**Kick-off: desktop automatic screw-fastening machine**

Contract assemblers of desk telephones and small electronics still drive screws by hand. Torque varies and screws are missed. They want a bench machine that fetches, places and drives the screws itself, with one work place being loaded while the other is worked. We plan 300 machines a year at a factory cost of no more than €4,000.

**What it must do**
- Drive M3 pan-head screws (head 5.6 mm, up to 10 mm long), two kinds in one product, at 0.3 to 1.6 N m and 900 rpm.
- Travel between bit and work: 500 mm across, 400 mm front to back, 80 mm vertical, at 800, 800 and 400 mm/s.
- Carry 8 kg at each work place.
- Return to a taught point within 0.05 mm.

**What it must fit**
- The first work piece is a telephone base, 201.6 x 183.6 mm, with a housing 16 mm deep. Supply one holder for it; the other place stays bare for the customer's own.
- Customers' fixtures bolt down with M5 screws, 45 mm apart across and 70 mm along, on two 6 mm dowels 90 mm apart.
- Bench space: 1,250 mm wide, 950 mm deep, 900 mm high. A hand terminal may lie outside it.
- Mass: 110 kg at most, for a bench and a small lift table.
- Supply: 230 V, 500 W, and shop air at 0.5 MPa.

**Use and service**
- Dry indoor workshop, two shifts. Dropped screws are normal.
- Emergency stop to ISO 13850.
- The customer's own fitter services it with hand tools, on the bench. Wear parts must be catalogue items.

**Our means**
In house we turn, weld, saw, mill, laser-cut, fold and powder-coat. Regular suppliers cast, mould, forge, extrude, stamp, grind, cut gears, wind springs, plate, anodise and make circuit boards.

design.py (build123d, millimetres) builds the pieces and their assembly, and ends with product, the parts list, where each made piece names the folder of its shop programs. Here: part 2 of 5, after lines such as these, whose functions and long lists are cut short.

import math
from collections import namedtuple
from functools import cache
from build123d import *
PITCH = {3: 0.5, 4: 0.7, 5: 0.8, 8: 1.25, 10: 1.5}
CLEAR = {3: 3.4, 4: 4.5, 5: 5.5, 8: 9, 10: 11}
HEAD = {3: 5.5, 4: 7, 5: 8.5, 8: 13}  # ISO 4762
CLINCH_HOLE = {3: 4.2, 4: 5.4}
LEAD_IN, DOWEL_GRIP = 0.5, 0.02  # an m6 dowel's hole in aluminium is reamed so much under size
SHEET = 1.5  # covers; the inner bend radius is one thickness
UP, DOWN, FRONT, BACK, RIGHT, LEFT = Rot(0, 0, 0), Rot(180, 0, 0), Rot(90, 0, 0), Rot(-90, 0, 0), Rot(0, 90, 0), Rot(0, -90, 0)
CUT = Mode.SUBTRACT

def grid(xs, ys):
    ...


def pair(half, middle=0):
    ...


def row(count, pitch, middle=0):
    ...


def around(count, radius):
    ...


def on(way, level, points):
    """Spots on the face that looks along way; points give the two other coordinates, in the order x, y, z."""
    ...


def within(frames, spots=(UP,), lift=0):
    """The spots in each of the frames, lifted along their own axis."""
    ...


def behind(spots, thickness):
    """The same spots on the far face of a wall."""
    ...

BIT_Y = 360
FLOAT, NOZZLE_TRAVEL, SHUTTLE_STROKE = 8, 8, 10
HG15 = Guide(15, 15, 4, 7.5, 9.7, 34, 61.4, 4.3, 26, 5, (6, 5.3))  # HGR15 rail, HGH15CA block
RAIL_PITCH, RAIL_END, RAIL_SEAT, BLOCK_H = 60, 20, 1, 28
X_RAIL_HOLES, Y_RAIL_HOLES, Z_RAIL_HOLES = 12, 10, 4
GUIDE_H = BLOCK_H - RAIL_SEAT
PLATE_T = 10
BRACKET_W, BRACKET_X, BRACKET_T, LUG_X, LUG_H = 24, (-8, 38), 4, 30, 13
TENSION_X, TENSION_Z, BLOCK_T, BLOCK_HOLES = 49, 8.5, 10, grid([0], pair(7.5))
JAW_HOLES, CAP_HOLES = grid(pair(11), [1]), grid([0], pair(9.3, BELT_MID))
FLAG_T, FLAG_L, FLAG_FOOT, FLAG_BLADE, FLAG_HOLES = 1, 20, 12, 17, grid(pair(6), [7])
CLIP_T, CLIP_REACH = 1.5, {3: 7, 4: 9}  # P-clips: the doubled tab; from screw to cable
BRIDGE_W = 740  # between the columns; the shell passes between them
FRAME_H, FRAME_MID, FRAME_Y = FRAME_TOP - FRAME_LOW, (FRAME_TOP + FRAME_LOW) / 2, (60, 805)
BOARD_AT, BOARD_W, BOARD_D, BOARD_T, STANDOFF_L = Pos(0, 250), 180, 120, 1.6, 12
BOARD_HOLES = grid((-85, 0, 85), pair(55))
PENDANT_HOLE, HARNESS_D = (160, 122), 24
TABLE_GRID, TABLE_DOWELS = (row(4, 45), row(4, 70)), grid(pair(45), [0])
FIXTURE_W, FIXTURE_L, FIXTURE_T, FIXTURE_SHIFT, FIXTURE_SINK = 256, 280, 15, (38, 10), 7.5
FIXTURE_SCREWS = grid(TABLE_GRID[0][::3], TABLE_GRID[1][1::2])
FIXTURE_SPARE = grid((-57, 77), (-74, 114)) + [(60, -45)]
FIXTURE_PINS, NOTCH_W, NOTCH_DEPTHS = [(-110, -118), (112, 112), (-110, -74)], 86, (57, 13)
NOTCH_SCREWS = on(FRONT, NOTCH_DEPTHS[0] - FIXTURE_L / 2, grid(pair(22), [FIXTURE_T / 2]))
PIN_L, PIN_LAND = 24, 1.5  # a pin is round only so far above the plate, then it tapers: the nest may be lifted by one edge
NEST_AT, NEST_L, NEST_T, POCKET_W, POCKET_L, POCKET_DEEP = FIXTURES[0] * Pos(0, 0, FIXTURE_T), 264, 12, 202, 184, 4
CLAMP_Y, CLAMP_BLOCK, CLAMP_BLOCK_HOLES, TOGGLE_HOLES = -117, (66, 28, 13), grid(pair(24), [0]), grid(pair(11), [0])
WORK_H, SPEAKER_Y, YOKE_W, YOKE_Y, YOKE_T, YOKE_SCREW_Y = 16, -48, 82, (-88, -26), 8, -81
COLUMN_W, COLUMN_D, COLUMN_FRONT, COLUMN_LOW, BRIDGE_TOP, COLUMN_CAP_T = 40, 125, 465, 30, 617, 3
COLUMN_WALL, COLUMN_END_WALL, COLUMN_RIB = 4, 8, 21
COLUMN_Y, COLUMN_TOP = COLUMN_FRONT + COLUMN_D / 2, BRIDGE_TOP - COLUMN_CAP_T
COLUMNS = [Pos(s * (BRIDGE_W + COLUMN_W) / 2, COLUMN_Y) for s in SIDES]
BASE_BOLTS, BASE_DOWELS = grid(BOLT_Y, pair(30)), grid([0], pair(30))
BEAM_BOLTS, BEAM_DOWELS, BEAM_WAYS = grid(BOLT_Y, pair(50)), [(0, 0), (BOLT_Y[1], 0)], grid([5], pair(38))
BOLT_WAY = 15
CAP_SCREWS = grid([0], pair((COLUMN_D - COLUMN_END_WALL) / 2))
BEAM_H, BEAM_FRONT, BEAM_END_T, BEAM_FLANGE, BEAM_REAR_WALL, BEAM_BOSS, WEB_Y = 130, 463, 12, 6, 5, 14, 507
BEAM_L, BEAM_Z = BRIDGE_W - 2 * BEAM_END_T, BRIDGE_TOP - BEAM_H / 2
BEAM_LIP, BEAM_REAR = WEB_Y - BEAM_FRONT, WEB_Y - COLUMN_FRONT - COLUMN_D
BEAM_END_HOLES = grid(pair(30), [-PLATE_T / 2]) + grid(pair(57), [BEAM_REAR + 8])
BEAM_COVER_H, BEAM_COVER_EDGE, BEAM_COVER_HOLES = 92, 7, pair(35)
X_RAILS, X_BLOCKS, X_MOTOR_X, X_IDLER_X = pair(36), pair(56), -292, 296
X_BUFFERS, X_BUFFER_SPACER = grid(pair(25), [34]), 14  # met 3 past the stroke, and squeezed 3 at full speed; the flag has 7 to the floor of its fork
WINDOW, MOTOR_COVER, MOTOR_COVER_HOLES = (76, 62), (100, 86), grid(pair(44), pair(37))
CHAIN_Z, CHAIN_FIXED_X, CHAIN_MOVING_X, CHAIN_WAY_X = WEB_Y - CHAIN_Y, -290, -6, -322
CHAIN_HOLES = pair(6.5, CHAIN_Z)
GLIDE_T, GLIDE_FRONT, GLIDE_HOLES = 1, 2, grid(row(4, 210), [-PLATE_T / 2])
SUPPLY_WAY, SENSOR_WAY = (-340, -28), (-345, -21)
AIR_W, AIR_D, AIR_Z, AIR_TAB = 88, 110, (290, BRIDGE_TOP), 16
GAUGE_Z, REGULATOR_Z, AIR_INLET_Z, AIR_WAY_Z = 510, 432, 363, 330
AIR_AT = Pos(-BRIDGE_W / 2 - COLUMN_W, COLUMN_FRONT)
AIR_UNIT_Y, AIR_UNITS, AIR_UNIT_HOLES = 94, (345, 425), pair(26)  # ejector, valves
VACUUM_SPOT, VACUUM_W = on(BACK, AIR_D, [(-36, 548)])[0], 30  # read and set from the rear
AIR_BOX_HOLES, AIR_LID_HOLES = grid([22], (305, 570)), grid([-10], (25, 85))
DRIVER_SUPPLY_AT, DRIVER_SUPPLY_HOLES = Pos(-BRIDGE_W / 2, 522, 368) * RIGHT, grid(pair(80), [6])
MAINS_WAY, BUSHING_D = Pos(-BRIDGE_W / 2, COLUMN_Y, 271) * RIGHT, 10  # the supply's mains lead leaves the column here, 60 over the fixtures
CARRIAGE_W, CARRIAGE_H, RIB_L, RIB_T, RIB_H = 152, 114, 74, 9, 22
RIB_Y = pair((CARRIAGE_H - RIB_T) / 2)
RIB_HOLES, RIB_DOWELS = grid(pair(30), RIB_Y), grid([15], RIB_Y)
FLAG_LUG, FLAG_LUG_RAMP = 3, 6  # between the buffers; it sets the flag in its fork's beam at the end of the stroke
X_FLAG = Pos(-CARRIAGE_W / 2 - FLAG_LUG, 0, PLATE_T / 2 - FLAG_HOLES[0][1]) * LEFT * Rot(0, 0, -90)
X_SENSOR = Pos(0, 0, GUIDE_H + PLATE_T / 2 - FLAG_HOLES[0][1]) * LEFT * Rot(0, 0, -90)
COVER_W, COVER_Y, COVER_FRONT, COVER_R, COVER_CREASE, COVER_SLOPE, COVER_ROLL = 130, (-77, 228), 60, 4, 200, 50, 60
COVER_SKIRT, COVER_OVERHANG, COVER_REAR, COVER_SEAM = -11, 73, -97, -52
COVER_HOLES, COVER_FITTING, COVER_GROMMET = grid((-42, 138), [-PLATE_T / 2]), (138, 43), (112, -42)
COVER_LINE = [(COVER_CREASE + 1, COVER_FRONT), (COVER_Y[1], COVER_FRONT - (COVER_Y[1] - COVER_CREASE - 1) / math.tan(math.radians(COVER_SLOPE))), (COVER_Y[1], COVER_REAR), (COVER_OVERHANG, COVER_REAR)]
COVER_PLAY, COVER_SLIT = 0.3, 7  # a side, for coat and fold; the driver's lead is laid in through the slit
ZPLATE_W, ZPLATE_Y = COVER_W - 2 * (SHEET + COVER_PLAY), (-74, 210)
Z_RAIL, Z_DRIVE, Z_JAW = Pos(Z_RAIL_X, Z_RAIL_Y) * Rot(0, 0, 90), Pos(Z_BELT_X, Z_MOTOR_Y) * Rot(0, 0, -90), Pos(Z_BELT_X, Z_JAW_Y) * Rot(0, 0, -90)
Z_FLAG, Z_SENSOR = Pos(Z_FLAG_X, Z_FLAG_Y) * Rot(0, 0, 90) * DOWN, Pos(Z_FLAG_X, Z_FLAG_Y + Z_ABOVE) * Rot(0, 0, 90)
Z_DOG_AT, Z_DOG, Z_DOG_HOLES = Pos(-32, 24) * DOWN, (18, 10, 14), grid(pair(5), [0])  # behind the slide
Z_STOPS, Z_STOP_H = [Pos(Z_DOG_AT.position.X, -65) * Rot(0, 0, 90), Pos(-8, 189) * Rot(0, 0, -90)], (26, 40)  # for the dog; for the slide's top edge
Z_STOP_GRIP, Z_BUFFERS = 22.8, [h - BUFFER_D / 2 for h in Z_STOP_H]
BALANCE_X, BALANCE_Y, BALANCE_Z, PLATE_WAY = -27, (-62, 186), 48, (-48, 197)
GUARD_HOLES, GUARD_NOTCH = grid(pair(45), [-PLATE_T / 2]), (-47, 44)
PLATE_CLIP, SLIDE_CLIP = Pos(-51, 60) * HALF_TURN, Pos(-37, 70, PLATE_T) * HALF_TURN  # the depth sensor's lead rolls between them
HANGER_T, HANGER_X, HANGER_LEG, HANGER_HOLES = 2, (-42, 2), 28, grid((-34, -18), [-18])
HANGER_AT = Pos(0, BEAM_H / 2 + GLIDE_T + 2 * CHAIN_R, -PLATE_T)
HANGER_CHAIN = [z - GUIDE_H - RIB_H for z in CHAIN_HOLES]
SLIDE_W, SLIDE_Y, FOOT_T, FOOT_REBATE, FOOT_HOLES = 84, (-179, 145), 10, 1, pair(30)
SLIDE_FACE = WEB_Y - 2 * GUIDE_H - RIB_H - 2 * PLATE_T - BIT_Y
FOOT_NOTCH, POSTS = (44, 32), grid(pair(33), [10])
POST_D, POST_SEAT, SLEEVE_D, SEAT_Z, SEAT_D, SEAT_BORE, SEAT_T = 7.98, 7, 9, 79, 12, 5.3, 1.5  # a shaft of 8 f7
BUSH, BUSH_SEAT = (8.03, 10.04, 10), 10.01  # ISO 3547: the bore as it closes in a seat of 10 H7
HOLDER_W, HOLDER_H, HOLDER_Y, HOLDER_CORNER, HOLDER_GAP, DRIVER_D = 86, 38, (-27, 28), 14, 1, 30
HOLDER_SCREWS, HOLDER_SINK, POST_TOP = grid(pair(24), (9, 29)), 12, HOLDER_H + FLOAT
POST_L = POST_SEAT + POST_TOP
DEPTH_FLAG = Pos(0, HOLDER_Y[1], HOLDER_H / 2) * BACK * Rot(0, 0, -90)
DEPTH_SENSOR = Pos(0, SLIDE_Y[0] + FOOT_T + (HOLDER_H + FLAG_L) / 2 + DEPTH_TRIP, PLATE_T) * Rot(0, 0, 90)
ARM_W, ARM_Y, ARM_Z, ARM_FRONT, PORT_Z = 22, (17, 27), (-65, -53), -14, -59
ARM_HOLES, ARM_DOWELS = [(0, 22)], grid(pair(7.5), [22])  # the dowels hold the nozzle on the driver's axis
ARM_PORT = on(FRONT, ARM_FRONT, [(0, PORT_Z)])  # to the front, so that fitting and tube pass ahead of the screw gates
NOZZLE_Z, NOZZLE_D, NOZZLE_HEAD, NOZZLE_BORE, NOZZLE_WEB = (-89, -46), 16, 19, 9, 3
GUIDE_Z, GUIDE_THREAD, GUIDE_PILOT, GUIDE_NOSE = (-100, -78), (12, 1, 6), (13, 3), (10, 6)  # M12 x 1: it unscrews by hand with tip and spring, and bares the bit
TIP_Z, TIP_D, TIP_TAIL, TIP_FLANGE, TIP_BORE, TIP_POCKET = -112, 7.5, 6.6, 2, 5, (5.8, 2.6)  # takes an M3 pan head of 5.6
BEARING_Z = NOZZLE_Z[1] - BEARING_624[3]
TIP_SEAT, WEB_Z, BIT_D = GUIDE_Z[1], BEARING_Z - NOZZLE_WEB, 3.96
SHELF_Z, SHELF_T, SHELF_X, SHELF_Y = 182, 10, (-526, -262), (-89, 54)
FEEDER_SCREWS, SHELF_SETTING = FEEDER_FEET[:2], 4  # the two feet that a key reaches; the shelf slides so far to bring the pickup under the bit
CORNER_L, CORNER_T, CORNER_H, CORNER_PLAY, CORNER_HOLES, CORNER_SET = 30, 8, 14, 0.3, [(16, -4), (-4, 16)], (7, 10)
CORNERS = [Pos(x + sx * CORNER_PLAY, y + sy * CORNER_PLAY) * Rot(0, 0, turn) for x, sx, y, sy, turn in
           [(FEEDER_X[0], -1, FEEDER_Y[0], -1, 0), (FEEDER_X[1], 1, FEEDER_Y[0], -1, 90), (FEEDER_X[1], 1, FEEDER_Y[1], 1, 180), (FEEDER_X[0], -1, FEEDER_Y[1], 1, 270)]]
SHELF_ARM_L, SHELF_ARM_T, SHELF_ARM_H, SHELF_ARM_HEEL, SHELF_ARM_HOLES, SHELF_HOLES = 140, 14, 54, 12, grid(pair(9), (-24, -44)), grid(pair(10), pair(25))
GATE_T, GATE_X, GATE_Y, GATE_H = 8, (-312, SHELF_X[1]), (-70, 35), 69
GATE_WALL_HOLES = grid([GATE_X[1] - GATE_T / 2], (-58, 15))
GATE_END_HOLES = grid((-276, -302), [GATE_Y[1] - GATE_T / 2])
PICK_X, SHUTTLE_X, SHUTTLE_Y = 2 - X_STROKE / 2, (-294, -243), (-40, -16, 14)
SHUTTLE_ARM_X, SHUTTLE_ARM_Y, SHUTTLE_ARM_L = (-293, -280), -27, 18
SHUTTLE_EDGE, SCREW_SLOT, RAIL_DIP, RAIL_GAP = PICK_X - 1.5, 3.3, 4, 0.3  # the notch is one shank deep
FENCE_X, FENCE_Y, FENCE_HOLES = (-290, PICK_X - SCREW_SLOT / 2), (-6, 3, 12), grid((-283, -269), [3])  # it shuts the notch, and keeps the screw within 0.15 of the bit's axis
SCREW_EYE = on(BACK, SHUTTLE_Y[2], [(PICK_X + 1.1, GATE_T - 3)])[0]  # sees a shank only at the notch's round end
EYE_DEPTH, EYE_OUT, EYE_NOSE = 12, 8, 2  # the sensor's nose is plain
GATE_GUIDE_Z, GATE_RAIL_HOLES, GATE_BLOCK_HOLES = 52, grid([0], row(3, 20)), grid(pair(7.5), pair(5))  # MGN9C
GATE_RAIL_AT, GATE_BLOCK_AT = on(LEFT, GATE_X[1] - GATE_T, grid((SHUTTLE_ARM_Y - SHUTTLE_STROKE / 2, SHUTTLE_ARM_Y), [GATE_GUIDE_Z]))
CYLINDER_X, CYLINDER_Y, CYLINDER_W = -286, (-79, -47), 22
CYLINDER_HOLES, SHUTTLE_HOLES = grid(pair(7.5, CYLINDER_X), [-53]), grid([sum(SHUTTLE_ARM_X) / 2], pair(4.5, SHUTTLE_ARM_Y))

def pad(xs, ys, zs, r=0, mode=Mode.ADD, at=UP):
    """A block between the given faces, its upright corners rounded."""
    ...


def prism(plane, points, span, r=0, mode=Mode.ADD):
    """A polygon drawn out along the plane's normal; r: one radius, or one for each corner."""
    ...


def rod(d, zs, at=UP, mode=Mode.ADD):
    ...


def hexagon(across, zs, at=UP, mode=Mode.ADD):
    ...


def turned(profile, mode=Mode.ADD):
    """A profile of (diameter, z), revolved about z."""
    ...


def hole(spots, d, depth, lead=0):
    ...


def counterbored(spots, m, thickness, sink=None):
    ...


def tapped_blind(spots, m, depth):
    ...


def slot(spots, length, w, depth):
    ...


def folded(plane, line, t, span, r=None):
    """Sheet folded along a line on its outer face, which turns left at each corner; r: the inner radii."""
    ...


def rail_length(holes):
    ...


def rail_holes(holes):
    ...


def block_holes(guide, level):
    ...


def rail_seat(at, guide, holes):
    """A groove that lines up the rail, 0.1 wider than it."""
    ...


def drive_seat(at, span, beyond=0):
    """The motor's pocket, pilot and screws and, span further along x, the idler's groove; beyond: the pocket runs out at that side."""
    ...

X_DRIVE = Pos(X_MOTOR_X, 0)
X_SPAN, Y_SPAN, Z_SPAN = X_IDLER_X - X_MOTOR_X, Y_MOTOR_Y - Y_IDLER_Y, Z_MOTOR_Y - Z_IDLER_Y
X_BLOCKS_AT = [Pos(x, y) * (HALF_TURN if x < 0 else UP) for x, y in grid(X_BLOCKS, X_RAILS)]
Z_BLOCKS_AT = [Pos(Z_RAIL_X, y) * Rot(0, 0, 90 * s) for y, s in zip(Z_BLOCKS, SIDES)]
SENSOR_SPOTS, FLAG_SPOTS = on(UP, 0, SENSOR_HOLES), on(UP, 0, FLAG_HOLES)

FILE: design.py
def fixture_plate(side):
    with BuildPart() as p:
        w, l, n, (front, rear) = FIXTURE_W / 2, FIXTURE_L / 2, NOTCH_W / 2, NOTCH_DEPTHS
        prism(Plane.XY, [(-w, -l), (-n, -l), (-n, front - l), (n, front - l), (n, -l), (w, -l), (w, l), (n, l), (n, l - rear), (-n, l - rear), (-n, l), (-w, l)], (0, FIXTURE_T), 6)
        table = Pos(side * FIXTURE_SHIFT[0], -FIXTURE_SHIFT[1])
        counterbored(within(table, on(UP, FIXTURE_T, FIXTURE_SCREWS)), 5, FIXTURE_T, FIXTURE_SINK)
        hole(on(UP, FIXTURE_T, [(side * x, y) for x, y in FIXTURE_SPARE]), CLEAR[8], FIXTURE_T)
        hole(on(UP, FIXTURE_T, FIXTURE_PINS), 5.95, FIXTURE_T, LEAD_IN)
        tapped_blind(NOTCH_SCREWS, 3, 9)
        hole(within(table, on(DOWN, 0, TABLE_DOWELS)), 6.05, 9, LEAD_IN)
    return p.part


def make_left_fixture():
    return fixture_plate(-1)


def make_right_fixture():
    return fixture_plate(1)


def make_nest():
    with BuildPart() as p:
        pad(pair(FIXTURE_W / 2), pair(NEST_L / 2), (0, NEST_T), 6)
        pad(pair(POCKET_W / 2), pair(POCKET_L / 2), (NEST_T - POCKET_DEEP, NEST_T), 6, CUT)
        hole(on(UP, NEST_T, FIXTURE_PINS[:2]), 9.95, NEST_T, LEAD_IN)
        hole(on(DOWN, 0, FIXTURE_PINS[2:]), 7, 10)
        hole(within(Pos(0, CLAMP_Y), on(UP, NEST_T, CLAMP_BLOCK_HOLES)), 5, NEST_T)
    return p.part


def make_clamp_block():
    with BuildPart() as p:
        w, l, h = CLAMP_BLOCK
        pad(pair(w / 2), pair(l / 2), (0, h), 1)
        counterbored(on(UP, h, CLAMP_BLOCK_HOLES), 5, h, 7)
        hole(on(UP, h, TOGGLE_HOLES), 3, h)
    return p.part


def make_yoke():
    with BuildPart() as p:
        w, r, (front, rear) = YOKE_W / 2, 26, YOKE_Y
        pad(pair(w), YOKE_Y, (0, YOKE_T), 3)
        rod(2 * r, (0, YOKE_T), Pos(0, SPEAKER_Y), CUT)
        pad(pair(r), (SPEAKER_Y, rear), (0, YOKE_T), 0, CUT)
        hole(on(UP, YOKE_T, [(0, YOKE_SCREW_Y)]), 4, YOKE_T)
    return p.part


# ---------------------------------------------------------------- bridge
def column_section():
    with BuildSketch() as s:
        RectangleRounded(COLUMN_W, COLUMN_D, 3)
        with Locations(*grid(pair(COLUMN_W / 2), pair(COLUMN_RIB))):
            Rectangle(2, 3, mode=CUT)
        inner, rib, end = COLUMN_W - 2 * COLUMN_WALL, COLUMN_RIB + COLUMN_WALL / 2, COLUMN_D / 2 - COLUMN_END_WALL
        RectangleRounded(inner, 2 * rib - 2 * COLUMN_WALL, 3, mode=CUT)
        with Locations(*grid([0], pair((rib + end) / 2))):
            RectangleRounded(inner, end - rib, 3, mode=CUT)
    return s.sketch


AIR_BOX_SPOTS = on(LEFT, 0, AIR_BOX_HOLES)
AIR_UNITS_AT = on(LEFT, -SHEET, grid([AIR_UNIT_Y], AIR_UNITS))
AIR_UNIT_SPOTS = within(AIR_UNITS_AT, on(UP, 0, grid(AIR_UNIT_HOLES, [0])))
AIR_WAY, AIR_TUBE_WAY = on(LEFT, 0, [(COLUMN_D / 2, AIR_WAY_Z)]), on(BACK, AIR_D, [(-60, 592)])


def column(side):
    with BuildPart() as p:
        extrude(column_section().moved(Pos(0, 0, COLUMN_LOW)), COLUMN_TOP - COLUMN_LOW)
        inward, outward = (RIGHT, LEFT) if side < 0 else (LEFT, RIGHT)
        for z, bolts, dowels, way, way_d in ((FRAME_MID, BASE_BOLTS, BASE_DOWELS, (0, 0), HARNESS_D + 4), (BEAM_Z, BEAM_BOLTS, BEAM_DOWELS, BEAM_WAYS[1], HARNESS_D - 2)):
            hole(within(Pos(0, 0, z), on(inward, -side * COLUMN_W / 2, bolts)), CLEAR[8], COLUMN_WALL)
            hole(within(Pos(0, 0, z), on(outward, side * COLUMN_W / 2, bolts)), BOLT_WAY, COLUMN_WALL)
            hole(within(Pos(0, 0, z), on(inward, -side * COLUMN_W / 2, dowels)), 6.03, COLUMN_WALL, LEAD_IN)
            if side < 0:
                hole(within(Pos(0, 0, z), on(inward, COLUMN_W / 2, [way])), way_d, COLUMN_WALL)
        hole(within(Pos(0, 0, SHELF_Z), on(FRONT, -COLUMN_D / 2, SHELF_ARM_HOLES)), 5, COLUMN_END_WALL)
        tapped_blind(on(UP, COLUMN_TOP, CAP_SCREWS), 3, 10)
        if side < 0:
            here = COLUMNS[0].inverse()
            hole(within(here * AIR_AT, AIR_BOX_SPOTS + within(AIR_UNIT_SPOTS, lift=-SHEET)), 4, COLUMN_WALL)
            hole(within(here * AIR_AT, AIR_WAY), HARNESS_D, COLUMN_WALL)
            hole([here * MAINS_WAY], BUSHING_D + 0.2, COLUMN_WALL, LEAD_IN)
            hole(within(here * DRIVER_SUPPLY_AT, on(UP, 0, DRIVER_SUPPLY_HOLES)), 4, COLUMN_WALL)
    return p.part


def make_left_column():
    return column(-1)


def make_right_column():
    return column(1)


def make_column_cap():
    with BuildPart() as p:
        pad(pair(COLUMN_W / 2), pair(COLUMN_D / 2), (0, COLUMN_CAP_T), 3)
        hole(on(UP, COLUMN_CAP_T, CAP_SCREWS), CLEAR[3], COLUMN_CAP_T, 1.7)
    return p.part


def beam_section():
    """Across x: a channel to the front for the guides, a closed room behind for the motor and the harness."""
    with BuildSketch(Plane.YZ) as s:
        top, inside, boss, rear, lip = BEAM_H / 2, BEAM_H / 2 - BEAM_FLANGE, BEAM_H / 2 - BEAM_BOSS, BEAM_REAR + BEAM_REAR_WALL, BEAM_LIP
        Polygon((-top, BEAM_REAR), (top, BEAM_REAR), (top, lip), (inside, lip), (inside, 0), (-inside, 0), (-inside, lip), (-top, lip), align=None)
        half = [(boss, rear), (boss, BEAM_REAR + BEAM_BOSS), (inside, BEAM_REAR + BEAM_BOSS), (inside, -PLATE_T)]
        Polygon(*half, *[(-y, z) for y, z in half[::-1]], align=None, mode=CUT)
        fillet(s.vertices(), 1)
    return s.sketch


def make_beam():
    with BuildPart() as p:
        extrude(beam_section(), BEAM_L / 2, both=True)
        for y in X_RAILS:
            rail_seat(Pos(0, y), HG15, X_RAIL_HOLES)
        drive_seat(X_DRIVE, X_SPAN)
        hole(on(UP, 0, [SENSOR_WAY]), 8, PLATE_T)
        pad(pair(WINDOW[0] / 2, X_MOTOR_X), pair(WINDOW[1] / 2), (BEAM_REAR, BEAM_REAR + BEAM_REAR_WALL), 6, CUT)
        hole(within(X_DRIVE, on(DOWN, BEAM_REAR, MOTOR_COVER_HOLES)), 3, BEAM_REAR_WALL)
        for way, s in ((LEFT, -1), (RIGHT, 1)):
            tapped_blind(on(way, s * BEAM_L / 2, BEAM_END_HOLES), 5, 15)
        tapped_blind(on(BACK, BEAM_H / 2, GLIDE_HOLES), 4, 9)
        hole(on(BACK, BEAM_H / 2, grid([CHAIN_FIXED_X], CHAIN_HOLES)), 4, BEAM_FLANGE)
        hole(on(BACK, BEAM_H / 2, [(CHAIN_WAY_X, CHAIN_Z + 2)]), 20, BEAM_FLANGE)
        hole(on(FRONT, -BEAM_H / 2, [SUPPLY_WAY]), 20, BEAM_FLANGE)
    return p.part


def beam_end_spots(points):
    """Points of a column's inner face, on the beam end that lies against it."""
    return on(RIGHT, BEAM_END_T, [(z, WEB_Y - COLUMN_Y - y) for y, z in points])


BEAM_COVER_SPOTS = on(UP, BEAM_LIP, grid([BEAM_END_T / 2], BEAM_COVER_HOLES))
BEAM_BUFFER_SPOTS = on(LEFT, 0, X_BUFFERS)


def make_beam_end():
    with BuildPart() as p:
        pad((0, BEAM_END_T), pair(BEAM_H / 2), (BEAM_REAR, BEAM_LIP))
        counterbored(on(RIGHT, BEAM_END_T, BEAM_END_HOLES), 5, BEAM_END_T)
        hole(beam_end_spots(BEAM_BOLTS), 8, BEAM_END_T)
        hole(beam_end_spots(BEAM_DOWELS), 6 - DOWEL_GRIP, BEAM_END_T, LEAD_IN)
        hole(beam_end_spots(BEAM_WAYS), HARNESS_D - 4, BEAM_END_T)
        hole(BEAM_BUFFER_SPOTS, 4, BEAM_END_T)
        hole(within(X_SENSOR, SENSOR_SPOTS), 3, BEAM_END_T)
        tapped_blind(BEAM_COVER_SPOTS, 4, 9)
    return p.part


def make_beam_cover():
    with BuildPart() as p:
        half = BEAM_COVER_H / 2
        folded(Plane.YZ, [(half, SHEET - BEAM_COVER_EDGE), (half, SHEET), (-half, SHEET), (-half, SHEET - BEAM_COVER_EDGE)], SHEET, pair(BEAM_L / 2 - 2))
        pad(pair(BRIDGE_W / 2), pair(half - 3 * SHEET), (0, SHEET))
        hole(on(UP, SHEET, grid(pair((BEAM_L + BEAM_END_T) / 2), BEAM_COVER_HOLES)), CLEAR[4], SHEET)
    return p.part


def make_motor_cover():
    with BuildPart() as p:
        pad(pair(MOTOR_COVER[0] / 2), pair(MOTOR_COVER[1] / 2), (0, SHEET), 4)
        hole(on(UP, SHEET, MOTOR_COVER_HOLES), CLEAR[3], SHEET)
        slot(on(UP, SHEET, grid([0], row(5, 10))), 50, 4, SHEET)
    return p.part


def make_glide_plate():
    """The chain lies on it; its y is the beam's z."""
    with BuildPart() as p:
        pad(pair(BEAM_L / 2), (BEAM_REAR, GLIDE_FRONT), (-GLIDE_T, 0), 2)
        hole(on(UP, 0, GLIDE_HOLES + grid([CHAIN_FIXED_X], CHAIN_HOLES)), CLEAR[4], GLIDE_T)
        hole(on(UP, 0, [(CHAIN_WAY_X, CHAIN_Z + 2)]), 22, GLIDE_T)
    return p.part


def air_front(z):
    return Pos(-AIR_W / 2, 0, z) * FRONT


def make_air_box():
    with BuildPart() as p:
        low, top, leg = AIR_Z[0] + SHEET, AIR_Z[1] - SHEET, SHEET - AIR_W
        folded(Plane.XY, [(leg, 0), (0, 0), (0, AIR_D), (leg, AIR_D)], SHEET, (low + 2 * SHEET + 0.5, top - 2 * SHEET - 0.5))
        for y in (0, AIR_D):
            pad((leg, -3 * SHEET), (low, top), (-y, -y + (SHEET if y else -SHEET)), SHEET, at=FRONT)
        folded(Plane.XZ, [(-AIR_TAB, low), (0, low), (0, top), (-AIR_TAB, top)], SHEET, (2 * SHEET + 0.5 - AIR_D, -2 * SHEET - 0.5))
        for z, d in ((GAUGE_Z, 42.4), (REGULATOR_Z, 33.4), (AIR_INLET_Z, 14.2)):
            hole([air_front(z)], d, SHEET)
        hole(within(AIR_BOX_SPOTS, lift=SHEET) + AIR_UNIT_SPOTS, CLEAR[4], SHEET)
        hole(within(AIR_WAY, lift=SHEET), HARNESS_D + 2, SHEET)
        hole(AIR_TUBE_WAY, BUSHING_D, SHEET)
        pad(pair(VACUUM_W / 2 + 0.2), pair(VACUUM_W / 2 + 0.2), (-SHEET, 0), 0, CUT, VACUUM_SPOT)
        hole(on(UP, top, AIR_LID_HOLES) + on(DOWN, low, AIR_LID_HOLES), CLINCH_HOLE[3], SHEET)
    return p.part


def make_air_box_lid():
    with BuildPart() as p:
        folded(Plane.XZ, [(0, AIR_Z[1]), (-AIR_W, AIR_Z[1]), (-AIR_W, AIR_Z[0]), (0, AIR_Z[0])], SHEET, (-AIR_D, 0))
        hole(on(UP, AIR_Z[1], AIR_LID_HOLES) + on(DOWN, AIR_Z[0], AIR_LID_HOLES), CLEAR[3], SHEET)
    return p.part


# ---------------------------------------------------------------- head
def make_x_carriage():
    with BuildPart() as p:
        w, h, lug, root = CARRIAGE_W / 2, CARRIAGE_H / 2, FLAG_L / 2, FLAG_L / 2 + FLAG_LUG_RAMP
        prism(Plane.XY, [(w, -h), (w, h), (-w, h), (-w, root), (-w - FLAG_LUG, lug), (-w - FLAG_LUG, -lug), (-w, -root), (-w, -h)], (0, PLATE_T), (3, 3, 3, 8, 0, 0, 8, 3))
        for y in RIB_Y:
            pad(pair(RIB_L / 2), pair(RIB_T / 2, y), (PLATE_T, RIB_H), 2)
        counterbored(within(X_BLOCKS_AT, block_holes(HG15, PLATE_T)) + on(UP, PLATE_T, JAW_HOLES), 4, PLATE_T)
        tapped_blind(on(UP, RIB_H, RIB_HOLES), 4, 12)
        hole(on(UP, RIB_H, RIB_DOWELS), 4 - DOWEL_GRIP, RIB_H, 0.3)
        tapped_blind(within(X_FLAG, FLAG_SPOTS), 3, 8)
    return p.part


COVER_SPOTS = on(LEFT, -ZPLATE_W / 2, COVER_HOLES) + on(RIGHT, ZPLATE_W / 2, COVER_HOLES)
HANGER_SPOTS, GUARD_SPOTS = on(DOWN, 0, HANGER_HOLES), on(FRONT, ZPLATE_Y[0], GUARD_HOLES)


def make_z_plate():
    with BuildPart() as p:
        pad(pair(ZPLATE_W / 2), ZPLATE_Y, (-PLATE_T, 0), 3)
        rail_seat(Z_RAIL, HG15, Z_RAIL_HOLES)
        drive_seat(Z_DRIVE, Z_SPAN, 12)
        counterbored(on(UP, 0, RIB_HOLES), 4, PLATE_T)
        hole(on(UP, 0, RIB_DOWELS), 4.03, PLATE_T)
        hole(within(Z_SENSOR, SENSOR_SPOTS) + within(Z_STOPS, on(UP, 0, BLOCK_HOLES)) + [PLATE_CLIP], 3, PLATE_T)
        hole(within(HANGER_AT, HANGER_SPOTS), 4, PLATE_T)
        hole(on(UP, 0, [(BALANCE_X, BALANCE_Y[1])]), 5, PLATE_T)
        hole(on(UP, 0, [PLATE_WAY]), 16, PLATE_T)  # way for the sensors' leads and the vacuum tube
        tapped_blind(COVER_SPOTS + GUARD_SPOTS, 3, 7)
    return p.part


def make_z_guard():
    """Closes the cover under the belt; its y is the plate's z."""
    with BuildPart() as p:
        half, front, floor, (left, right) = ZPLATE_W / 2 - 0.5, COVER_FRONT - SHEET - 0.5, GUIDE_H - 2, GUARD_NOTCH
        prism(Plane.XY, [(-half, -PLATE_T), (half, -PLATE_T), (half, front), (right, front), (right, floor), (left, floor), (left, front), (-half, front)], (0, SHEET), (2, 2, COVER_R, 2, 2, 2, 2, COVER_R))
        hole(on(UP, SHEET, GUARD_HOLES), CLEAR[3], SHEET)
    return p.part


def z_stop(k):
    with BuildPart() as p:
        pad(pair(BLOCK_T / 2), pair(BRACKET_W / 2), (0, Z_STOP_H[k]))
        counterbored(on(UP, Z_STOP_H[k], BLOCK_HOLES), 3, Z_STOP_H[k], Z_STOP_H[k] - Z_STOP_GRIP)
        hole(on(RIGHT, BLOCK_T / 2, [(0, Z_BUFFERS[k])]), 4, BLOCK_T)
    return p.part


def make_z_stop():
    return z_stop(0)


def make_z_top_stop():
    return z_stop(1)


def make_z_dog():
    with BuildPart() as p:
        w, l, h = Z_DOG
        pad(pair(w / 2), pair(l / 2), (0, h))
        hole(on(UP, h, Z_DOG_HOLES), CLEAR[3], h)
    return p.part


SLIDE_FOOT_SPOTS = on(DOWN, 0, grid(FOOT_HOLES, [SLIDE_Y[0] + FOOT_T / 2]))


def make_z_slide():
    with BuildPart() as p:
        pad(pair(SLIDE_W / 2), SLIDE_Y, (0, PLATE_T))
        pad(pair(SLIDE_W / 2), (SLIDE_Y[0], SLIDE_Y[0] + FOOT_T), (PLATE_T - FOOT_REBATE, PLATE_T), 0, CUT)
        counterbored(within(Z_BLOCKS_AT, block_holes(HG15, PLATE_T)) + within(Z_JAW, on(UP, PLATE_T, JAW_HOLES)), 4, PLATE_T)
        hole(SLIDE_FOOT_SPOTS, CLEAR[4], PLATE_T)
        hole(within(Z_FLAG, FLAG_SPOTS) + within(DEPTH_SENSOR, SENSOR_SPOTS) + within(Z_DOG_AT, on(UP, 0, Z_DOG_HOLES)) + [SLIDE_CLIP], 3, PLATE_T)
        hole(within(Pos(0, SLIDE_Y[0] + FOOT_T), on(UP, PLATE_T, HOLDER_SCREWS)), CLEAR[5], PLATE_T)  # a key reaches the driver's clamp through these
        hole(on(UP, PLATE_T, [(BALANCE_X, BALANCE_Y[0])]), 4, PLATE_T)
    return p.part


def make_z_cover():
    with BuildPart() as p:
        half, flat = COVER_W / 2, COVER_FRONT - COVER_R - SHEET - 0.5
        folded(Plane.XZ, [(half, COVER_REAR), (half, COVER_FRONT), (-half, COVER_FRONT), (-half, COVER_REAR)], SHEET, (-COVER_Y[1], -COVER_Y[0]), COVER_R)
        side = [(COVER_Y[0], COVER_FRONT), (COVER_Y[0], COVER_SKIRT), (COVER_OVERHANG, COVER_SKIRT), (COVER_OVERHANG, COVER_REAR), *COVER_LINE[2::-1]]
        prism(Plane.YZ, side, pair(half), (0, 0, 3, 3, 2 * SHEET, COVER_ROLL + SHEET, 0), Mode.INTERSECT)
        pad(pair(half), (COVER_CREASE, COVER_Y[1]), (flat, COVER_FRONT), 0, CUT)
        pad((0, half), COVER_Y, (COVER_REAR, COVER_SEAM), 0, CUT)  # the top's flange closes this side
        hole(within(COVER_SPOTS, lift=COVER_PLAY + SHEET), CLEAR[3], SHEET)
        hole(on(LEFT, -half, [COVER_FITTING]), 14.2, SHEET)
        hole(on(LEFT, -half, [COVER_GROMMET]), 12, SHEET)
        pad((-half, SHEET - half), (COVER_OVERHANG, COVER_GROMMET[0]), pair(COVER_SLIT / 2, COVER_GROMMET[1]), 0, CUT)
    return p.part


def make_z_cover_top():
    with BuildPart() as p:
        folded(Plane.YZ, COVER_LINE[::-1], SHEET, pair(COVER_W / 2 - SHEET), (SHEET, COVER_ROLL))
        half, relief = COVER_W / 2, 2 * SHEET + 0.5
        pad((half - relief, half), COVER_Y, (COVER_REAR, COVER_REAR + relief), 0, CUT)
        folded(Plane.XZ, [(0, COVER_REAR), (half, COVER_REAR), (half, COVER_SEAM)], SHEET, (relief - COVER_Y[1], -COVER_OVERHANG))
        pad((half - SHEET, half), (COVER_OVERHANG, COVER_Y[1] - SHEET - 0.3), (COVER_REAR + relief, COVER_SEAM))
        pad((-COVER_W, HANGER_X[1] + 3), (0, COVER_Y[1] - 12), (COVER_REAR, COVER_REAR + SHEET), 3, CUT)  # way for the chain's cables
    return p.part


HANGER_CHAIN_SPOTS = on(BACK, 0, grid([CHAIN_MOVING_X], HANGER_CHAIN))


def make_chain_hanger():
    with BuildPart() as p:
        folded(Plane.YZ, [(0, min(HANGER_CHAIN) - 11), (0, 0), (-HANGER_LEG, 0)], HANGER_T, HANGER_X)
        hole(within(HANGER_SPOTS, lift=HANGER_T), CLEAR[4], HANGER_T)
        hole(HANGER_CHAIN_SPOTS, CLINCH_HOLE[4], HANGER_T)
    return p.part


def make_foot():
    """The driver's holder rests on it."""
    with BuildPart() as p:
        rear = SLIDE_FACE + FOOT_REBATE
        pad(pair(SLIDE_W / 2), (1, rear), (-FOOT_T, 0))
        pad(pair(FOOT_NOTCH[0] / 2), (-FOOT_NOTCH[1], FOOT_NOTCH[1]), (-FOOT_T, 0), 6, CUT)
        hole(on(UP, 0, POSTS), POST_D - 0.03, POST_SEAT, LEAD_IN)
        hole(on(UP, 0, POSTS), CLEAR[5], FOOT_T)  # a screw from below draws each post on to its seat's floor
        tapped_blind(on(BACK, rear, grid(FOOT_HOLES, [-FOOT_T / 2])), 4, 13)
    return p.part


def make_holder():
    with BuildPart() as p:
        pad(pair(HOLDER_W / 2), (HOLDER_GAP / 2, HOLDER_Y[1]), (0, HOLDER_H))
        rod(DRIVER_D, (0, HOLDER_H), mode=CUT)
        hole(on(UP, HOLDER_H, POSTS), BUSH_SEAT, HOLDER_H, 0.3)
        hole(on(DOWN, 0, POSTS), BUSH_SEAT, 1, 0.3)
        counterbored(on(BACK, HOLDER_Y[1], HOLDER_SCREWS), 4, HOLDER_Y[1], HOLDER_SINK)
        counterbored(on(UP, HOLDER_H, ARM_HOLES), 4, HOLDER_H, 8)
        hole(on(DOWN, 0, ARM_DOWELS), 3.02, 8, 0.3)
        tapped_blind(within(DEPTH_FLAG, FLAG_SPOTS), 3, 7)
    return p.part


def make_holder_cap():
    with BuildPart() as p:
        w, c, front, rear = HOLDER_W / 2, HOLDER_CORNER, HOLDER_Y[0], -HOLDER_GAP / 2
        prism(Plane.XY, [(c - w, front), (w - c, front), (w, front + c), (w, rear), (-w, rear), (-w, front + c)], (0, HOLDER_H))
        rod(DRIVER_D, (0, HOLDER_H), mode=CUT)
        tapped_blind(on(BACK, rear, HOLDER_SCREWS), 4, 11)
    return p.part


def make_nozzle_arm():
    with BuildPart() as p:
        (inner, rear), (low, top) = ARM_Y, ARM_Z
        prism(Plane.YZ, [(ARM_FRONT, low), (rear, low), (rear, 0), (inner, 0), (inner, top), (ARM_FRONT, top)], pair(ARM_W / 2), (0, 0, 0, 0, 5.5, 0))
        hole([Pos(0, 0, ARM_Z[1])], NOZZLE_D - 0.04, ARM_Z[1] - ARM_Z[0])
        hole(ARM_PORT, 5, -ARM_FRONT)
        tapped_blind(on(UP, 0, ARM_HOLES), 4, 12)
        hole(on(UP, 0, ARM_DOWELS), 3 - DOWEL_GRIP, 7, 0.3)
    return p.part


SEAT_OUTSIDE = [(SLEEVE_D, POST_TOP), (SLEEVE_D, SEAT_Z), (SEAT_D, SEAT_Z), (SEAT_D, SEAT_Z + SEAT_T)]
PORT_GROOVE_D, PORT_GROOVE = NOZZLE_D - 2, pair(2, PORT_Z)  # the suction reaches the body's port however the body is turned
PILOT_Z, THREAD_Z, THREAD_CORE = NOZZLE_Z[0] + GUIDE_PILOT[1], TIP_SEAT - GUIDE_THREAD[2], GUIDE_THREAD[0] - GUIDE_THREAD[1]
NOZZLE_OUTSIDE = [(NOZZLE_D - 1, NOZZLE_Z[0]), (NOZZLE_D - 0.2, NOZZLE_Z[0] + 0.4), (NOZZLE_D - 0.2, ARM_Z[0] - 1), (NOZZLE_D, ARM_Z[0]), (NOZZLE_D, ARM_Z[1]), (NOZZLE_HEAD, ARM_Z[1]), (NOZZLE_HEAD, NOZZLE_Z[1])]
# A web parts bearing and spring: the outer ring stands on a ledge over it, the spring and the tip's tail bear under it
BEARING_SEAT = [(13.6, NOZZLE_Z[1]), (12.99, NOZZLE_Z[1] - 0.3), (12.99, BEARING_Z), (11.4, BEARING_Z), (11.4, BEARING_Z - 0.5), (4.3, BEARING_Z - 0.5)]
GUIDE_SEAT = [(GUIDE_PILOT[0] + 0.6, NOZZLE_Z[0]), (GUIDE_PILOT[0], NOZZLE_Z[0] + 0.3), (GUIDE_PILOT[0], PILOT_Z + 0.5), (GUIDE_THREAD[0], PILOT_Z + 0.5)]
NOZZLE_INSIDE = [*BEARING_SEAT, (4.3, WEB_Z), (NOZZLE_BORE, WEB_Z), (NOZZLE_BORE, TIP_SEAT + 4), (THREAD_CORE, TIP_SEAT + 4), (THREAD_CORE, TIP_SEAT + 2), (GUIDE_THREAD[0], TIP_SEAT + 2), *GUIDE_SEAT[::-1]]
GUIDE_BORE, GUIDE_RELIEF, GUIDE_GRIP = TIP_D + 0.04, 10.4, GUIDE_Z[0] + GUIDE_NOSE[1]
GUIDE_OUTSIDE = [(THREAD_CORE - 0.4, TIP_SEAT), (GUIDE_THREAD[0], TIP_SEAT - 0.7), (GUIDE_THREAD[0], THREAD_Z), (GUIDE_RELIEF, THREAD_Z), (GUIDE_RELIEF, PILOT_Z), (GUIDE_PILOT[0] - 0.03, PILOT_Z), (GUIDE_PILOT[0] - 0.03, NOZZLE_Z[0]),
                 (NOZZLE_D, NOZZLE_Z[0]), (NOZZLE_D, GUIDE_GRIP), (GUIDE_NOSE[0], GUIDE_GRIP), (GUIDE_NOSE[0], GUIDE_Z[0] + 0.5), (GUIDE_NOSE[0] - 1, GUIDE_Z[0])]
TIP_OUTSIDE = [(TIP_D - 0.3, TIP_Z), (TIP_D, TIP_Z + 0.3), (TIP_D, TIP_SEAT), (NOZZLE_BORE - 0.2, TIP_SEAT), (NOZZLE_BORE - 0.2, TIP_SEAT + TIP_FLANGE), (TIP_TAIL, TIP_SEAT + TIP_FLANGE), (TIP_TAIL, WEB_Z - NOZZLE_TRAVEL)]

TIP_INSIDE = [(TIP_POCKET[0] + 0.6, TIP_Z), (TIP_POCKET[0], TIP_Z + 0.3), (TIP_POCKET[0], TIP_Z + TIP_POCKET[1]), (TIP_BORE, TIP_Z + TIP_POCKET[1]), (TIP_BORE, WEB_Z - NOZZLE_TRAVEL)]


def make_spring_seat():
    """It stands on a post; its sleeve guides the spring and ends the holder's float."""
    with BuildPart() as p:
        turned([(SEAT_BORE, POST_TOP), *SEAT_OUTSIDE, (SEAT_BORE, SEAT_Z + SEAT_T)])
    return p.part


def make_nozzle_body():
    with BuildPart() as p:
        turned(NOZZLE_OUTSIDE + NOZZLE_INSIDE)
        turned([(d, z) for d, zs in ((PORT_GROOVE_D, PORT_GROOVE), (NOZZLE_D, PORT_GROOVE[::-1])) for z in zs], CUT)
        hole(on(FRONT, -NOZZLE_D / 2, [(0, PORT_Z)]), 3, NOZZLE_D / 2)
    return p.part


def make_nozzle_guide():
    """A bronze sleeve, three diameters long, in which the stainless tip slides; its collar is knurled."""
    with BuildPart() as p:
        turned(GUIDE_OUTSIDE + [(GUIDE_BORE, GUIDE_Z[0]), (GUIDE_BORE, TIP_SEAT - 0.2), (GUIDE_BORE + 0.4, TIP_SEAT)])
    return p.part


def make_nozzle_tip():
    with BuildPart() as p:
        turned(TIP_OUTSIDE + TIP_INSIDE[::-1])
    return p.part


Coil = namedtuple("Coil", "wire outer coils free fitted ends")
FLOAT_SPRING = Coil(1.1, 11.5, 12, 54, SEAT_Z - HOLDER_H, "closed")  # the pair presses with 29 to 46 N
NOZZLE_SPRING = Coil(0.7, 8.5, 9, 33, WEB_Z - TIP_SEAT - TIP_FLANGE, "closed")  # 5.4 N hold the tip out against 3.8 N of full vacuum
HOOK_SEAT = 1.5  # from the middle of an anchor's eye to the wire that hangs in it
BALANCE_SPRING = Coil(1.8, 17, 74, 162, BALANCE_Y[1] - BALANCE_Y[0] - 2 * HOOK_SEAT, "hooks")  # 26 to 59 N lift the slide's 24 N when the power fails; 880 MPa in the hooks


def coil(spring):
    with BuildPart() as p:
        rod(spring.outer, (0, spring.fitted))
        rod(spring.outer - 2 * spring.wire, (0, spring.fitted), mode=CUT)
    return p.part


def make_float_spring():
    return coil(FLOAT_SPRING)


def make_nozzle_spring():
    return coil(NOZZLE_SPRING)


def make_balance_spring():
    return coil(BALANCE_SPRING)


# ---------------------------------------------------------------- feeder shelves and screw gates
SHELF_SPOTS = within(Pos(-(BRIDGE_W + COLUMN_W) / 2, 0), on(UP, 0, SHELF_HOLES))
GATE_FOOT_HOLES = GATE_WALL_HOLES + GATE_END_HOLES[:1]


def make_shelf_arm():
    with BuildPart() as p:
        heel = -SHELF_ARM_HEEL
        prism(Plane.YZ, [(0, 0), (-SHELF_ARM_L, 0), (-SHELF_ARM_L, -SHELF_ARM_T), (heel, -SHELF_ARM_T), (heel, -SHELF_ARM_H), (0, -SHELF_ARM_H)], pair(COLUMN_W / 2 - 3), (0, 0, 3, 5.5, 0, 0))
        hole(on(FRONT, heel, SHELF_ARM_HOLES), CLEAR[5], SHELF_ARM_HEEL)
        slot(within(within(Pos(0, BIT_Y - COLUMN_FRONT), on(UP, 0, SHELF_HOLES)), Rot(0, 0, 90)), SHELF_SETTING, CLEAR[5], SHELF_ARM_T)
    return p.part


def make_shelf():
    with BuildPart() as p:
        pad(SHELF_X, SHELF_Y, (-SHELF_T, 0), 2)
        hole(SHELF_SPOTS, 5, SHELF_T)
        hole(on(UP, 0, FEEDER_SCREWS), CLEAR[4], SHELF_T)
        hole(on(UP, 0, GATE_FOOT_HOLES), CLEAR[3], SHELF_T)
        hole(within(CORNERS, on(UP, 0, CORNER_HOLES)) + on(UP, 0, CYLINDER_HOLES), 3, SHELF_T)
    return p.part


def make_corner_stop():
    with BuildPart() as p:
        t, l = CORNER_T, CORNER_L - CORNER_T
        prism(Plane.XY, [(-t, -t), (l, -t), (l, 0), (0, 0), (0, l), (-t, l)], (0, CORNER_H), (2, 0, 0, 3.5, 0, 0))
        counterbored(on(UP, CORNER_H, CORNER_HOLES), 3, CORNER_H)
        hole(on(FRONT, -t, [CORNER_SET]), 3, t)
    return p.part


def make_gate_wall():
    with BuildPart() as p:
        pad((GATE_X[1] - GATE_T, GATE_X[1]), (GATE_Y[0], GATE_Y[1] - GATE_T), (0, GATE_H))
        tapped_blind(on(UP, GATE_H, GATE_WALL_HOLES) + on(DOWN, 0, GATE_WALL_HOLES), 3, 9)
        hole(within(GATE_RAIL_AT, on(UP, 0, GATE_RAIL_HOLES)), 3, GATE_T)
    return p.part


def make_gate_end():
    with BuildPart() as p:
        prism(Plane.XZ, [(GATE_X[1], 0), (GATE_X[1], GATE_H), (GATE_X[0], GATE_H), (GATE_X[0], GATE_H - 12), (-281, 32), (-281, 0)], (-GATE_Y[1], GATE_T - GATE_Y[1]), (0, 0, 0, 0, 8, 0))
        tapped_blind(on(UP, GATE_H, GATE_END_HOLES) + on(DOWN, 0, GATE_END_HOLES[:1]), 3, 9)
    return p.part


def make_gate_top():
    with BuildPart() as p:
        pad(GATE_X, GATE_Y, (0, GATE_T), 1)
        pad((SHUTTLE_ARM_X[0] - 1, SHUTTLE_ARM_X[1] + 1), pair((SHUTTLE_ARM_L + SHUTTLE_STROKE) / 2 + 1.5, SHUTTLE_ARM_Y - SHUTTLE_STROKE / 2), (0, GATE_T), 3.5, CUT)
        pad(GATE_X, pair(4.5, -SHUTTLE_STROKE), (GATE_T - RAIL_DIP, GATE_T), 0, CUT)  # for the feeder's rail, with screws up to 10 long
        counterbored(on(UP, GATE_T, GATE_WALL_HOLES + GATE_END_HOLES), 3, GATE_T)
        hole(on(UP, GATE_T, FENCE_HOLES), 3, GATE_T)
    return p.part


def make_fence():
    """Set against the shuttle's edge with a feeler gauge."""
    with BuildPart() as p:
        (left, right), (front, end, rear) = FENCE_X, FENCE_Y
        prism(Plane.XY, [(left, front), (right - LEAD_IN, front), (right, front + 2), (right, end), (right + end - rear, rear), (left, rear)], (0, GATE_T), (2, 0, 0, 0, 0, 2))
        counterbored(on(UP, GATE_T, FENCE_HOLES), 3, GATE_T)
    return p.part


SHUTTLE_ARM_SPOTS = within(GATE_BLOCK_AT, on(UP, GATE_X[1] - GATE_T - SHUTTLE_ARM_X[0], GATE_BLOCK_HOLES))


def make_shuttle_arm():
    with BuildPart() as p:
        pad(SHUTTLE_ARM_X, pair(SHUTTLE_ARM_L / 2, SHUTTLE_ARM_Y), (4, GATE_H + GATE_T + 0.1))
        hole(on(BACK, SHUTTLE_ARM_Y + SHUTTLE_ARM_L / 2, [(CYLINDER_X, CYLINDER_W / 2)]), CLEAR[3], SHUTTLE_ARM_L)
        hole(SHUTTLE_ARM_SPOTS, CLEAR[3], SHUTTLE_ARM_X[1] - SHUTTLE_ARM_X[0])
        tapped_blind(on(UP, GATE_H + GATE_T + 0.1, SHUTTLE_HOLES), 3, 9)
    return p.part


def make_shuttle():
    """Its notch takes one M3 screw from the feeder's rail and carries it under the nozzle."""
    with BuildPart() as p:
        (left, right), (front, step, rear), edge, half = SHUTTLE_X, SHUTTLE_Y, SHUTTLE_EDGE, SCREW_SLOT / 2
        prism(Plane.XY, [(left, front), (right, front), (right, rear), (edge, rear), (edge, step), (left, step)], (0, GATE_T), (2, 2, 2, 0, 2, 2))
        slot([Pos(PICK_X - 3, 0, GATE_T)], 6, SCREW_SLOT, GATE_T)
        prism(Plane.XY, [(edge, -half - 0.3), (edge + 0.3, -half), (edge + 0.3, half), (edge, half + 0.3)], (0, GATE_T), mode=CUT)
        hole([SCREW_EYE], 3, EYE_DEPTH)
        hole([SCREW_EYE], 3 - PITCH[3], rear + 7)  # beyond the notch it swallows the sensor's light
        counterbored(on(UP, GATE_T, SHUTTLE_HOLES), 3, GATE_T)
    return p.part


def make_controller_board():
    with BuildPart() as p:
        pad(pair(BOARD_W / 2), pair(BOARD_D / 2), (0, BOARD_T))
        hole(on(UP, BOARD_T, BOARD_HOLES), 3.2, BOARD_T)
    return p.part


# ---------------------------------------------------------------- standard parts; a part's label is its name in the catalogue
def labelled(part, label):
    part.label = label
    return part


def shank(m, length):
    return [(0, -length), (0.76 * m, -length), (m, 0.12 * m - length), (m, 0)]


@cache
def cap_screw(m, length):
    with BuildPart() as p:
        turned(shank(m, length) + [(HEAD[m], 0), (HEAD[m], 0.9 * m), (0.9 * HEAD[m], m), (0, m)])
        hexagon({3: 2.5, 4: 3, 5: 4, 8: 6}[m], (0.45 * m, m), mode=CUT)
    return labelled(p.part, f"ISO4762 M{m}x{length}")


@cache
def button_screw(m, length):
    with BuildPart() as p:
        turned(shank(m, length) + [(1.9 * m, 0), (1.9 * m, 0.08 * m), (1.6 * m, 0.3 * m), (0.85 * m, 0.55 * m), (0, 0.55 * m)])
        hexagon(0.62 * m, (0.15 * m, m), mode=CUT)
    return labelled(p.part, f"ISO7380 M{m}x{length}")


@cache
def sunk_screw(m, length):
    with BuildPart() as p:
        turned(shank(m, length)[:3] + [(m, -0.62 * m), (2.24 * m, 0), (0, 0)])
        hexagon(0.62 * m, (-0.4 * m, 0), mode=CUT)
    return labelled(p.part, f"ISO10642 M{m}x{length}")


def hex_screw(m, length):
    with BuildPart() as p:
        turned(shank(m, length) + [(0, 0)])
        hexagon({4: 7}[m], (0, 0.7 * m))
    return labelled(p.part, f"ISO4017 M{m}x{length}")


def set_screw(m, length):
    with BuildPart() as p:
        turned(shank(m, length) + [(0, 0)])
        hexagon(m / 2, (-m / 2, 0), mode=CUT)
    return labelled(p.part, f"ISO4026 M{m}x{length}")


@cache
def dowel(d, length):
    with BuildPart() as p:
        turned([(0, 0), (0.8 * d, 0), (d, 0.1 * d), (d, length - 0.1 * d), (0.8 * d, length), (0, length)])
    return labelled(p.part, f"ISO2338 {d}x{length}")


POST_ENDS = [UP, *behind([UP], POST_L)]


def post():
    with BuildPart() as p:
        turned([(0, -POST_L), (POST_D - 0.6, -POST_L), (POST_D, 1 - POST_L), (POST_D, -1), (POST_D - 0.6, 0), (0, 0)])  # the lead clears the seat's unreamed end
        tapped_blind(POST_ENDS, 5, 8)
    return p.part


def locating_pin():
    with BuildPart() as p:
        turned([(0, 0), (4.8, 0), (6, 0.6), (6, FIXTURE_T + PIN_LAND), (3.6, PIN_L - 0.5), (2.6, PIN_L), (0, PIN_L)])
        rod(0.8, (0, PIN_L / 2), around(3, 3), CUT)
    return p.part


def serrated_bush():
    with BuildPart() as p:
        add(ring(6.1, 10, (0, NEST_T)))
        rod(0.5, (0, NEST_T - 3), around(16, 5), CUT)
    return p.part


def spacer(length, tapped=0):
    with BuildPart() as p:
        turned(shank(4, 8) + [(0, 0)])
        hexagon(8, (0, length))
        if tapped:
            hole([Pos(0, 0, length)], 4, tapped)
    return p.part


def hole_plug():
    with BuildPart() as p:
        d, t = BOLT_WAY, COLUMN_WALL
        turned([(0, 1), (d + 1, 1), (d + 3, 0), (d, 0), (d, -t), (d + 0.8, -t), (d - 1, -t - 3), (d - 2.4, -t - 3), (d - 2.4, 0), (0, 0)])
        for turn in (0, 90):
            pad(pair(d), pair(1), (-t - 3, 0), 0, CUT, Rot(0, 0, turn))
    return p.part


def rubber_foot(d, height):
    with BuildPart() as p:
        rod(d, (-height, 0))
    return labelled(p.part, f"FOOT {d}x{height}")


def p_clip(d, m):
    with BuildPart() as p:
        eye = Pos(CLIP_REACH[m], 0, d / 2 + 1) * FRONT
        pad((-m - 1, CLIP_REACH[m]), pair(m + 1), (0, CLIP_T))
        rod(d + 1.8, pair(m + 1), eye)
        rod(d, pair(m + 1), eye, CUT)
        hole([Pos(0, 0, CLIP_T)], CLEAR[m], CLIP_T)
    return p.part


@cache
def ring(bore, outside, zs, label=""):
    with BuildPart() as p:
        rod(outside, zs)
        rod(bore, zs, mode=CUT)
    return labelled(p.part, label)


@cache
def nut(m, across, height, label=""):
    with BuildPart() as p:
        hexagon(across, (0, height))
        rod(m, (0, height), mode=CUT)
    return labelled(p.part, label)


def clinch_nut(m):
    with BuildPart() as p:
        outside, height = {3: (6.3, 1.5), 4: (7.9, 2)}[m]
        turned([(m, -0.9), (CLINCH_HOLE[m], -0.9), (CLINCH_HOLE[m], 0), (outside, 0), (outside, height), (m, height)])
    return labelled(p.part, f"CLINCH M{m}")


def stud(m, length):
    with BuildPart() as p:
        rod(m, (0, length))
    return labelled(p.part, f"STUD M{m}x{length}")


def gland():
    with BuildPart() as p:
        turned([(6.5, -8), (12, -8), (12, 5.5), (16.7, 5.5), (16.7, 16), (12, 22), (6.5, 22)])
        hexagon(15, (0, 3.5))
        rod(6.5, (0, 3.5), mode=CUT)
    return labelled(p.part, "GLAND M12")


def inner_ring(sizes, name):
    return ring(sizes[0], sizes[1], (0, sizes[3]), f"BEARING {name}")


def outer_ring(sizes, name):
    return ring(sizes[1], sizes[2], (0, sizes[3]), f"BEARING {name}")


def grommet(d, bore, t=SHEET):
    """For a hole of d in a wall of t, whose face is z = 0."""
    with BuildPart() as p:
        turned([(bore, 2), (d + 3, 2), (d + 4, 0), (d, 0), (d, -t), (d + 2, -t), (d + 1, -t - 1.5), (bore, -t - 1.5)])
    return p.part


# ---------------------------------------------------------------- bought units
def rail_section(guide, play=0):
    w, h = guide.w / 2 + play, guide.h
    half = [(w, 0), (w, h - 9 + play), (w - 2, h - 7 + play), (w - 2, h - 5 - play), (w, h - 3 - play), (w, h + play)]
    return [(y, z - RAIL_SEAT) for y, z in half + [(-y, z) for y, z in half[::-1]]]


def rail(guide, holes):
    with BuildPart() as p:
        prism(Plane.YZ, rail_section(guide), pair(rail_length(holes) / 2))
        hole(within(rail_holes(holes), lift=guide.h), CLEAR[guide.m], guide.h)
        hole(within(rail_holes(holes), lift=guide.h), guide.sink, guide.h - guide.grip)
    return p.part


def guide_block(guide):
    with BuildPart() as p:
        pad(pair(guide.block_l / 2 - 10), pair(guide.block_w / 2), (guide.gap - RAIL_SEAT, GUIDE_H))
        pad(pair(guide.block_l / 2), pair(guide.block_w / 2 - 0.5), (guide.gap - RAIL_SEAT, GUIDE_H - 1))  # ball returns and wipers
        prism(Plane.YZ, rail_section(guide, 0.03), pair(guide.block_l), mode=CUT)
        hole(block_holes(guide, GUIDE_H), guide.m, guide.depth)
        (across, length), end = guide.nipple, Pos(guide.block_l / 2, 0, GUIDE_H - 6) * RIGHT
        hexagon(across, (0, length / 2), end)
        rod(0.75 * across, (length / 2, length), end)
    return p.part


GATE_RAIL_H, GATE_RAIL_GRIP, GATE_BLOCK_H = 6.5, 3, 10


def gate_rail_section(play=0):
    w, h = 4.5 + play, GATE_RAIL_H + play
    half = [(w, 0), (w, 3.5), (w - 0.8, 4.3), (w, 5.1), (w, h)]
    return half + [(-x, z) for x, z in half[::-1]]


def gate_rail():
    with BuildPart() as p:
        prism(Plane.XZ, gate_rail_section(), pair(27.5))
        hole(on(UP, GATE_RAIL_H, GATE_RAIL_HOLES), 3.5, GATE_RAIL_H)
        hole(on(UP, GATE_RAIL_H, GATE_RAIL_HOLES), 6, GATE_RAIL_H - GATE_RAIL_GRIP)
    return p.part


def gate_block():
    with BuildPart() as p:
        pad(pair(10), pair(14.5), (2, GATE_BLOCK_H))
        prism(Plane.XZ, gate_rail_section(0.03), pair(15), mode=CUT)
        hole(on(UP, GATE_BLOCK_H, GATE_BLOCK_HOLES), 3, 3.5)
    return p.part
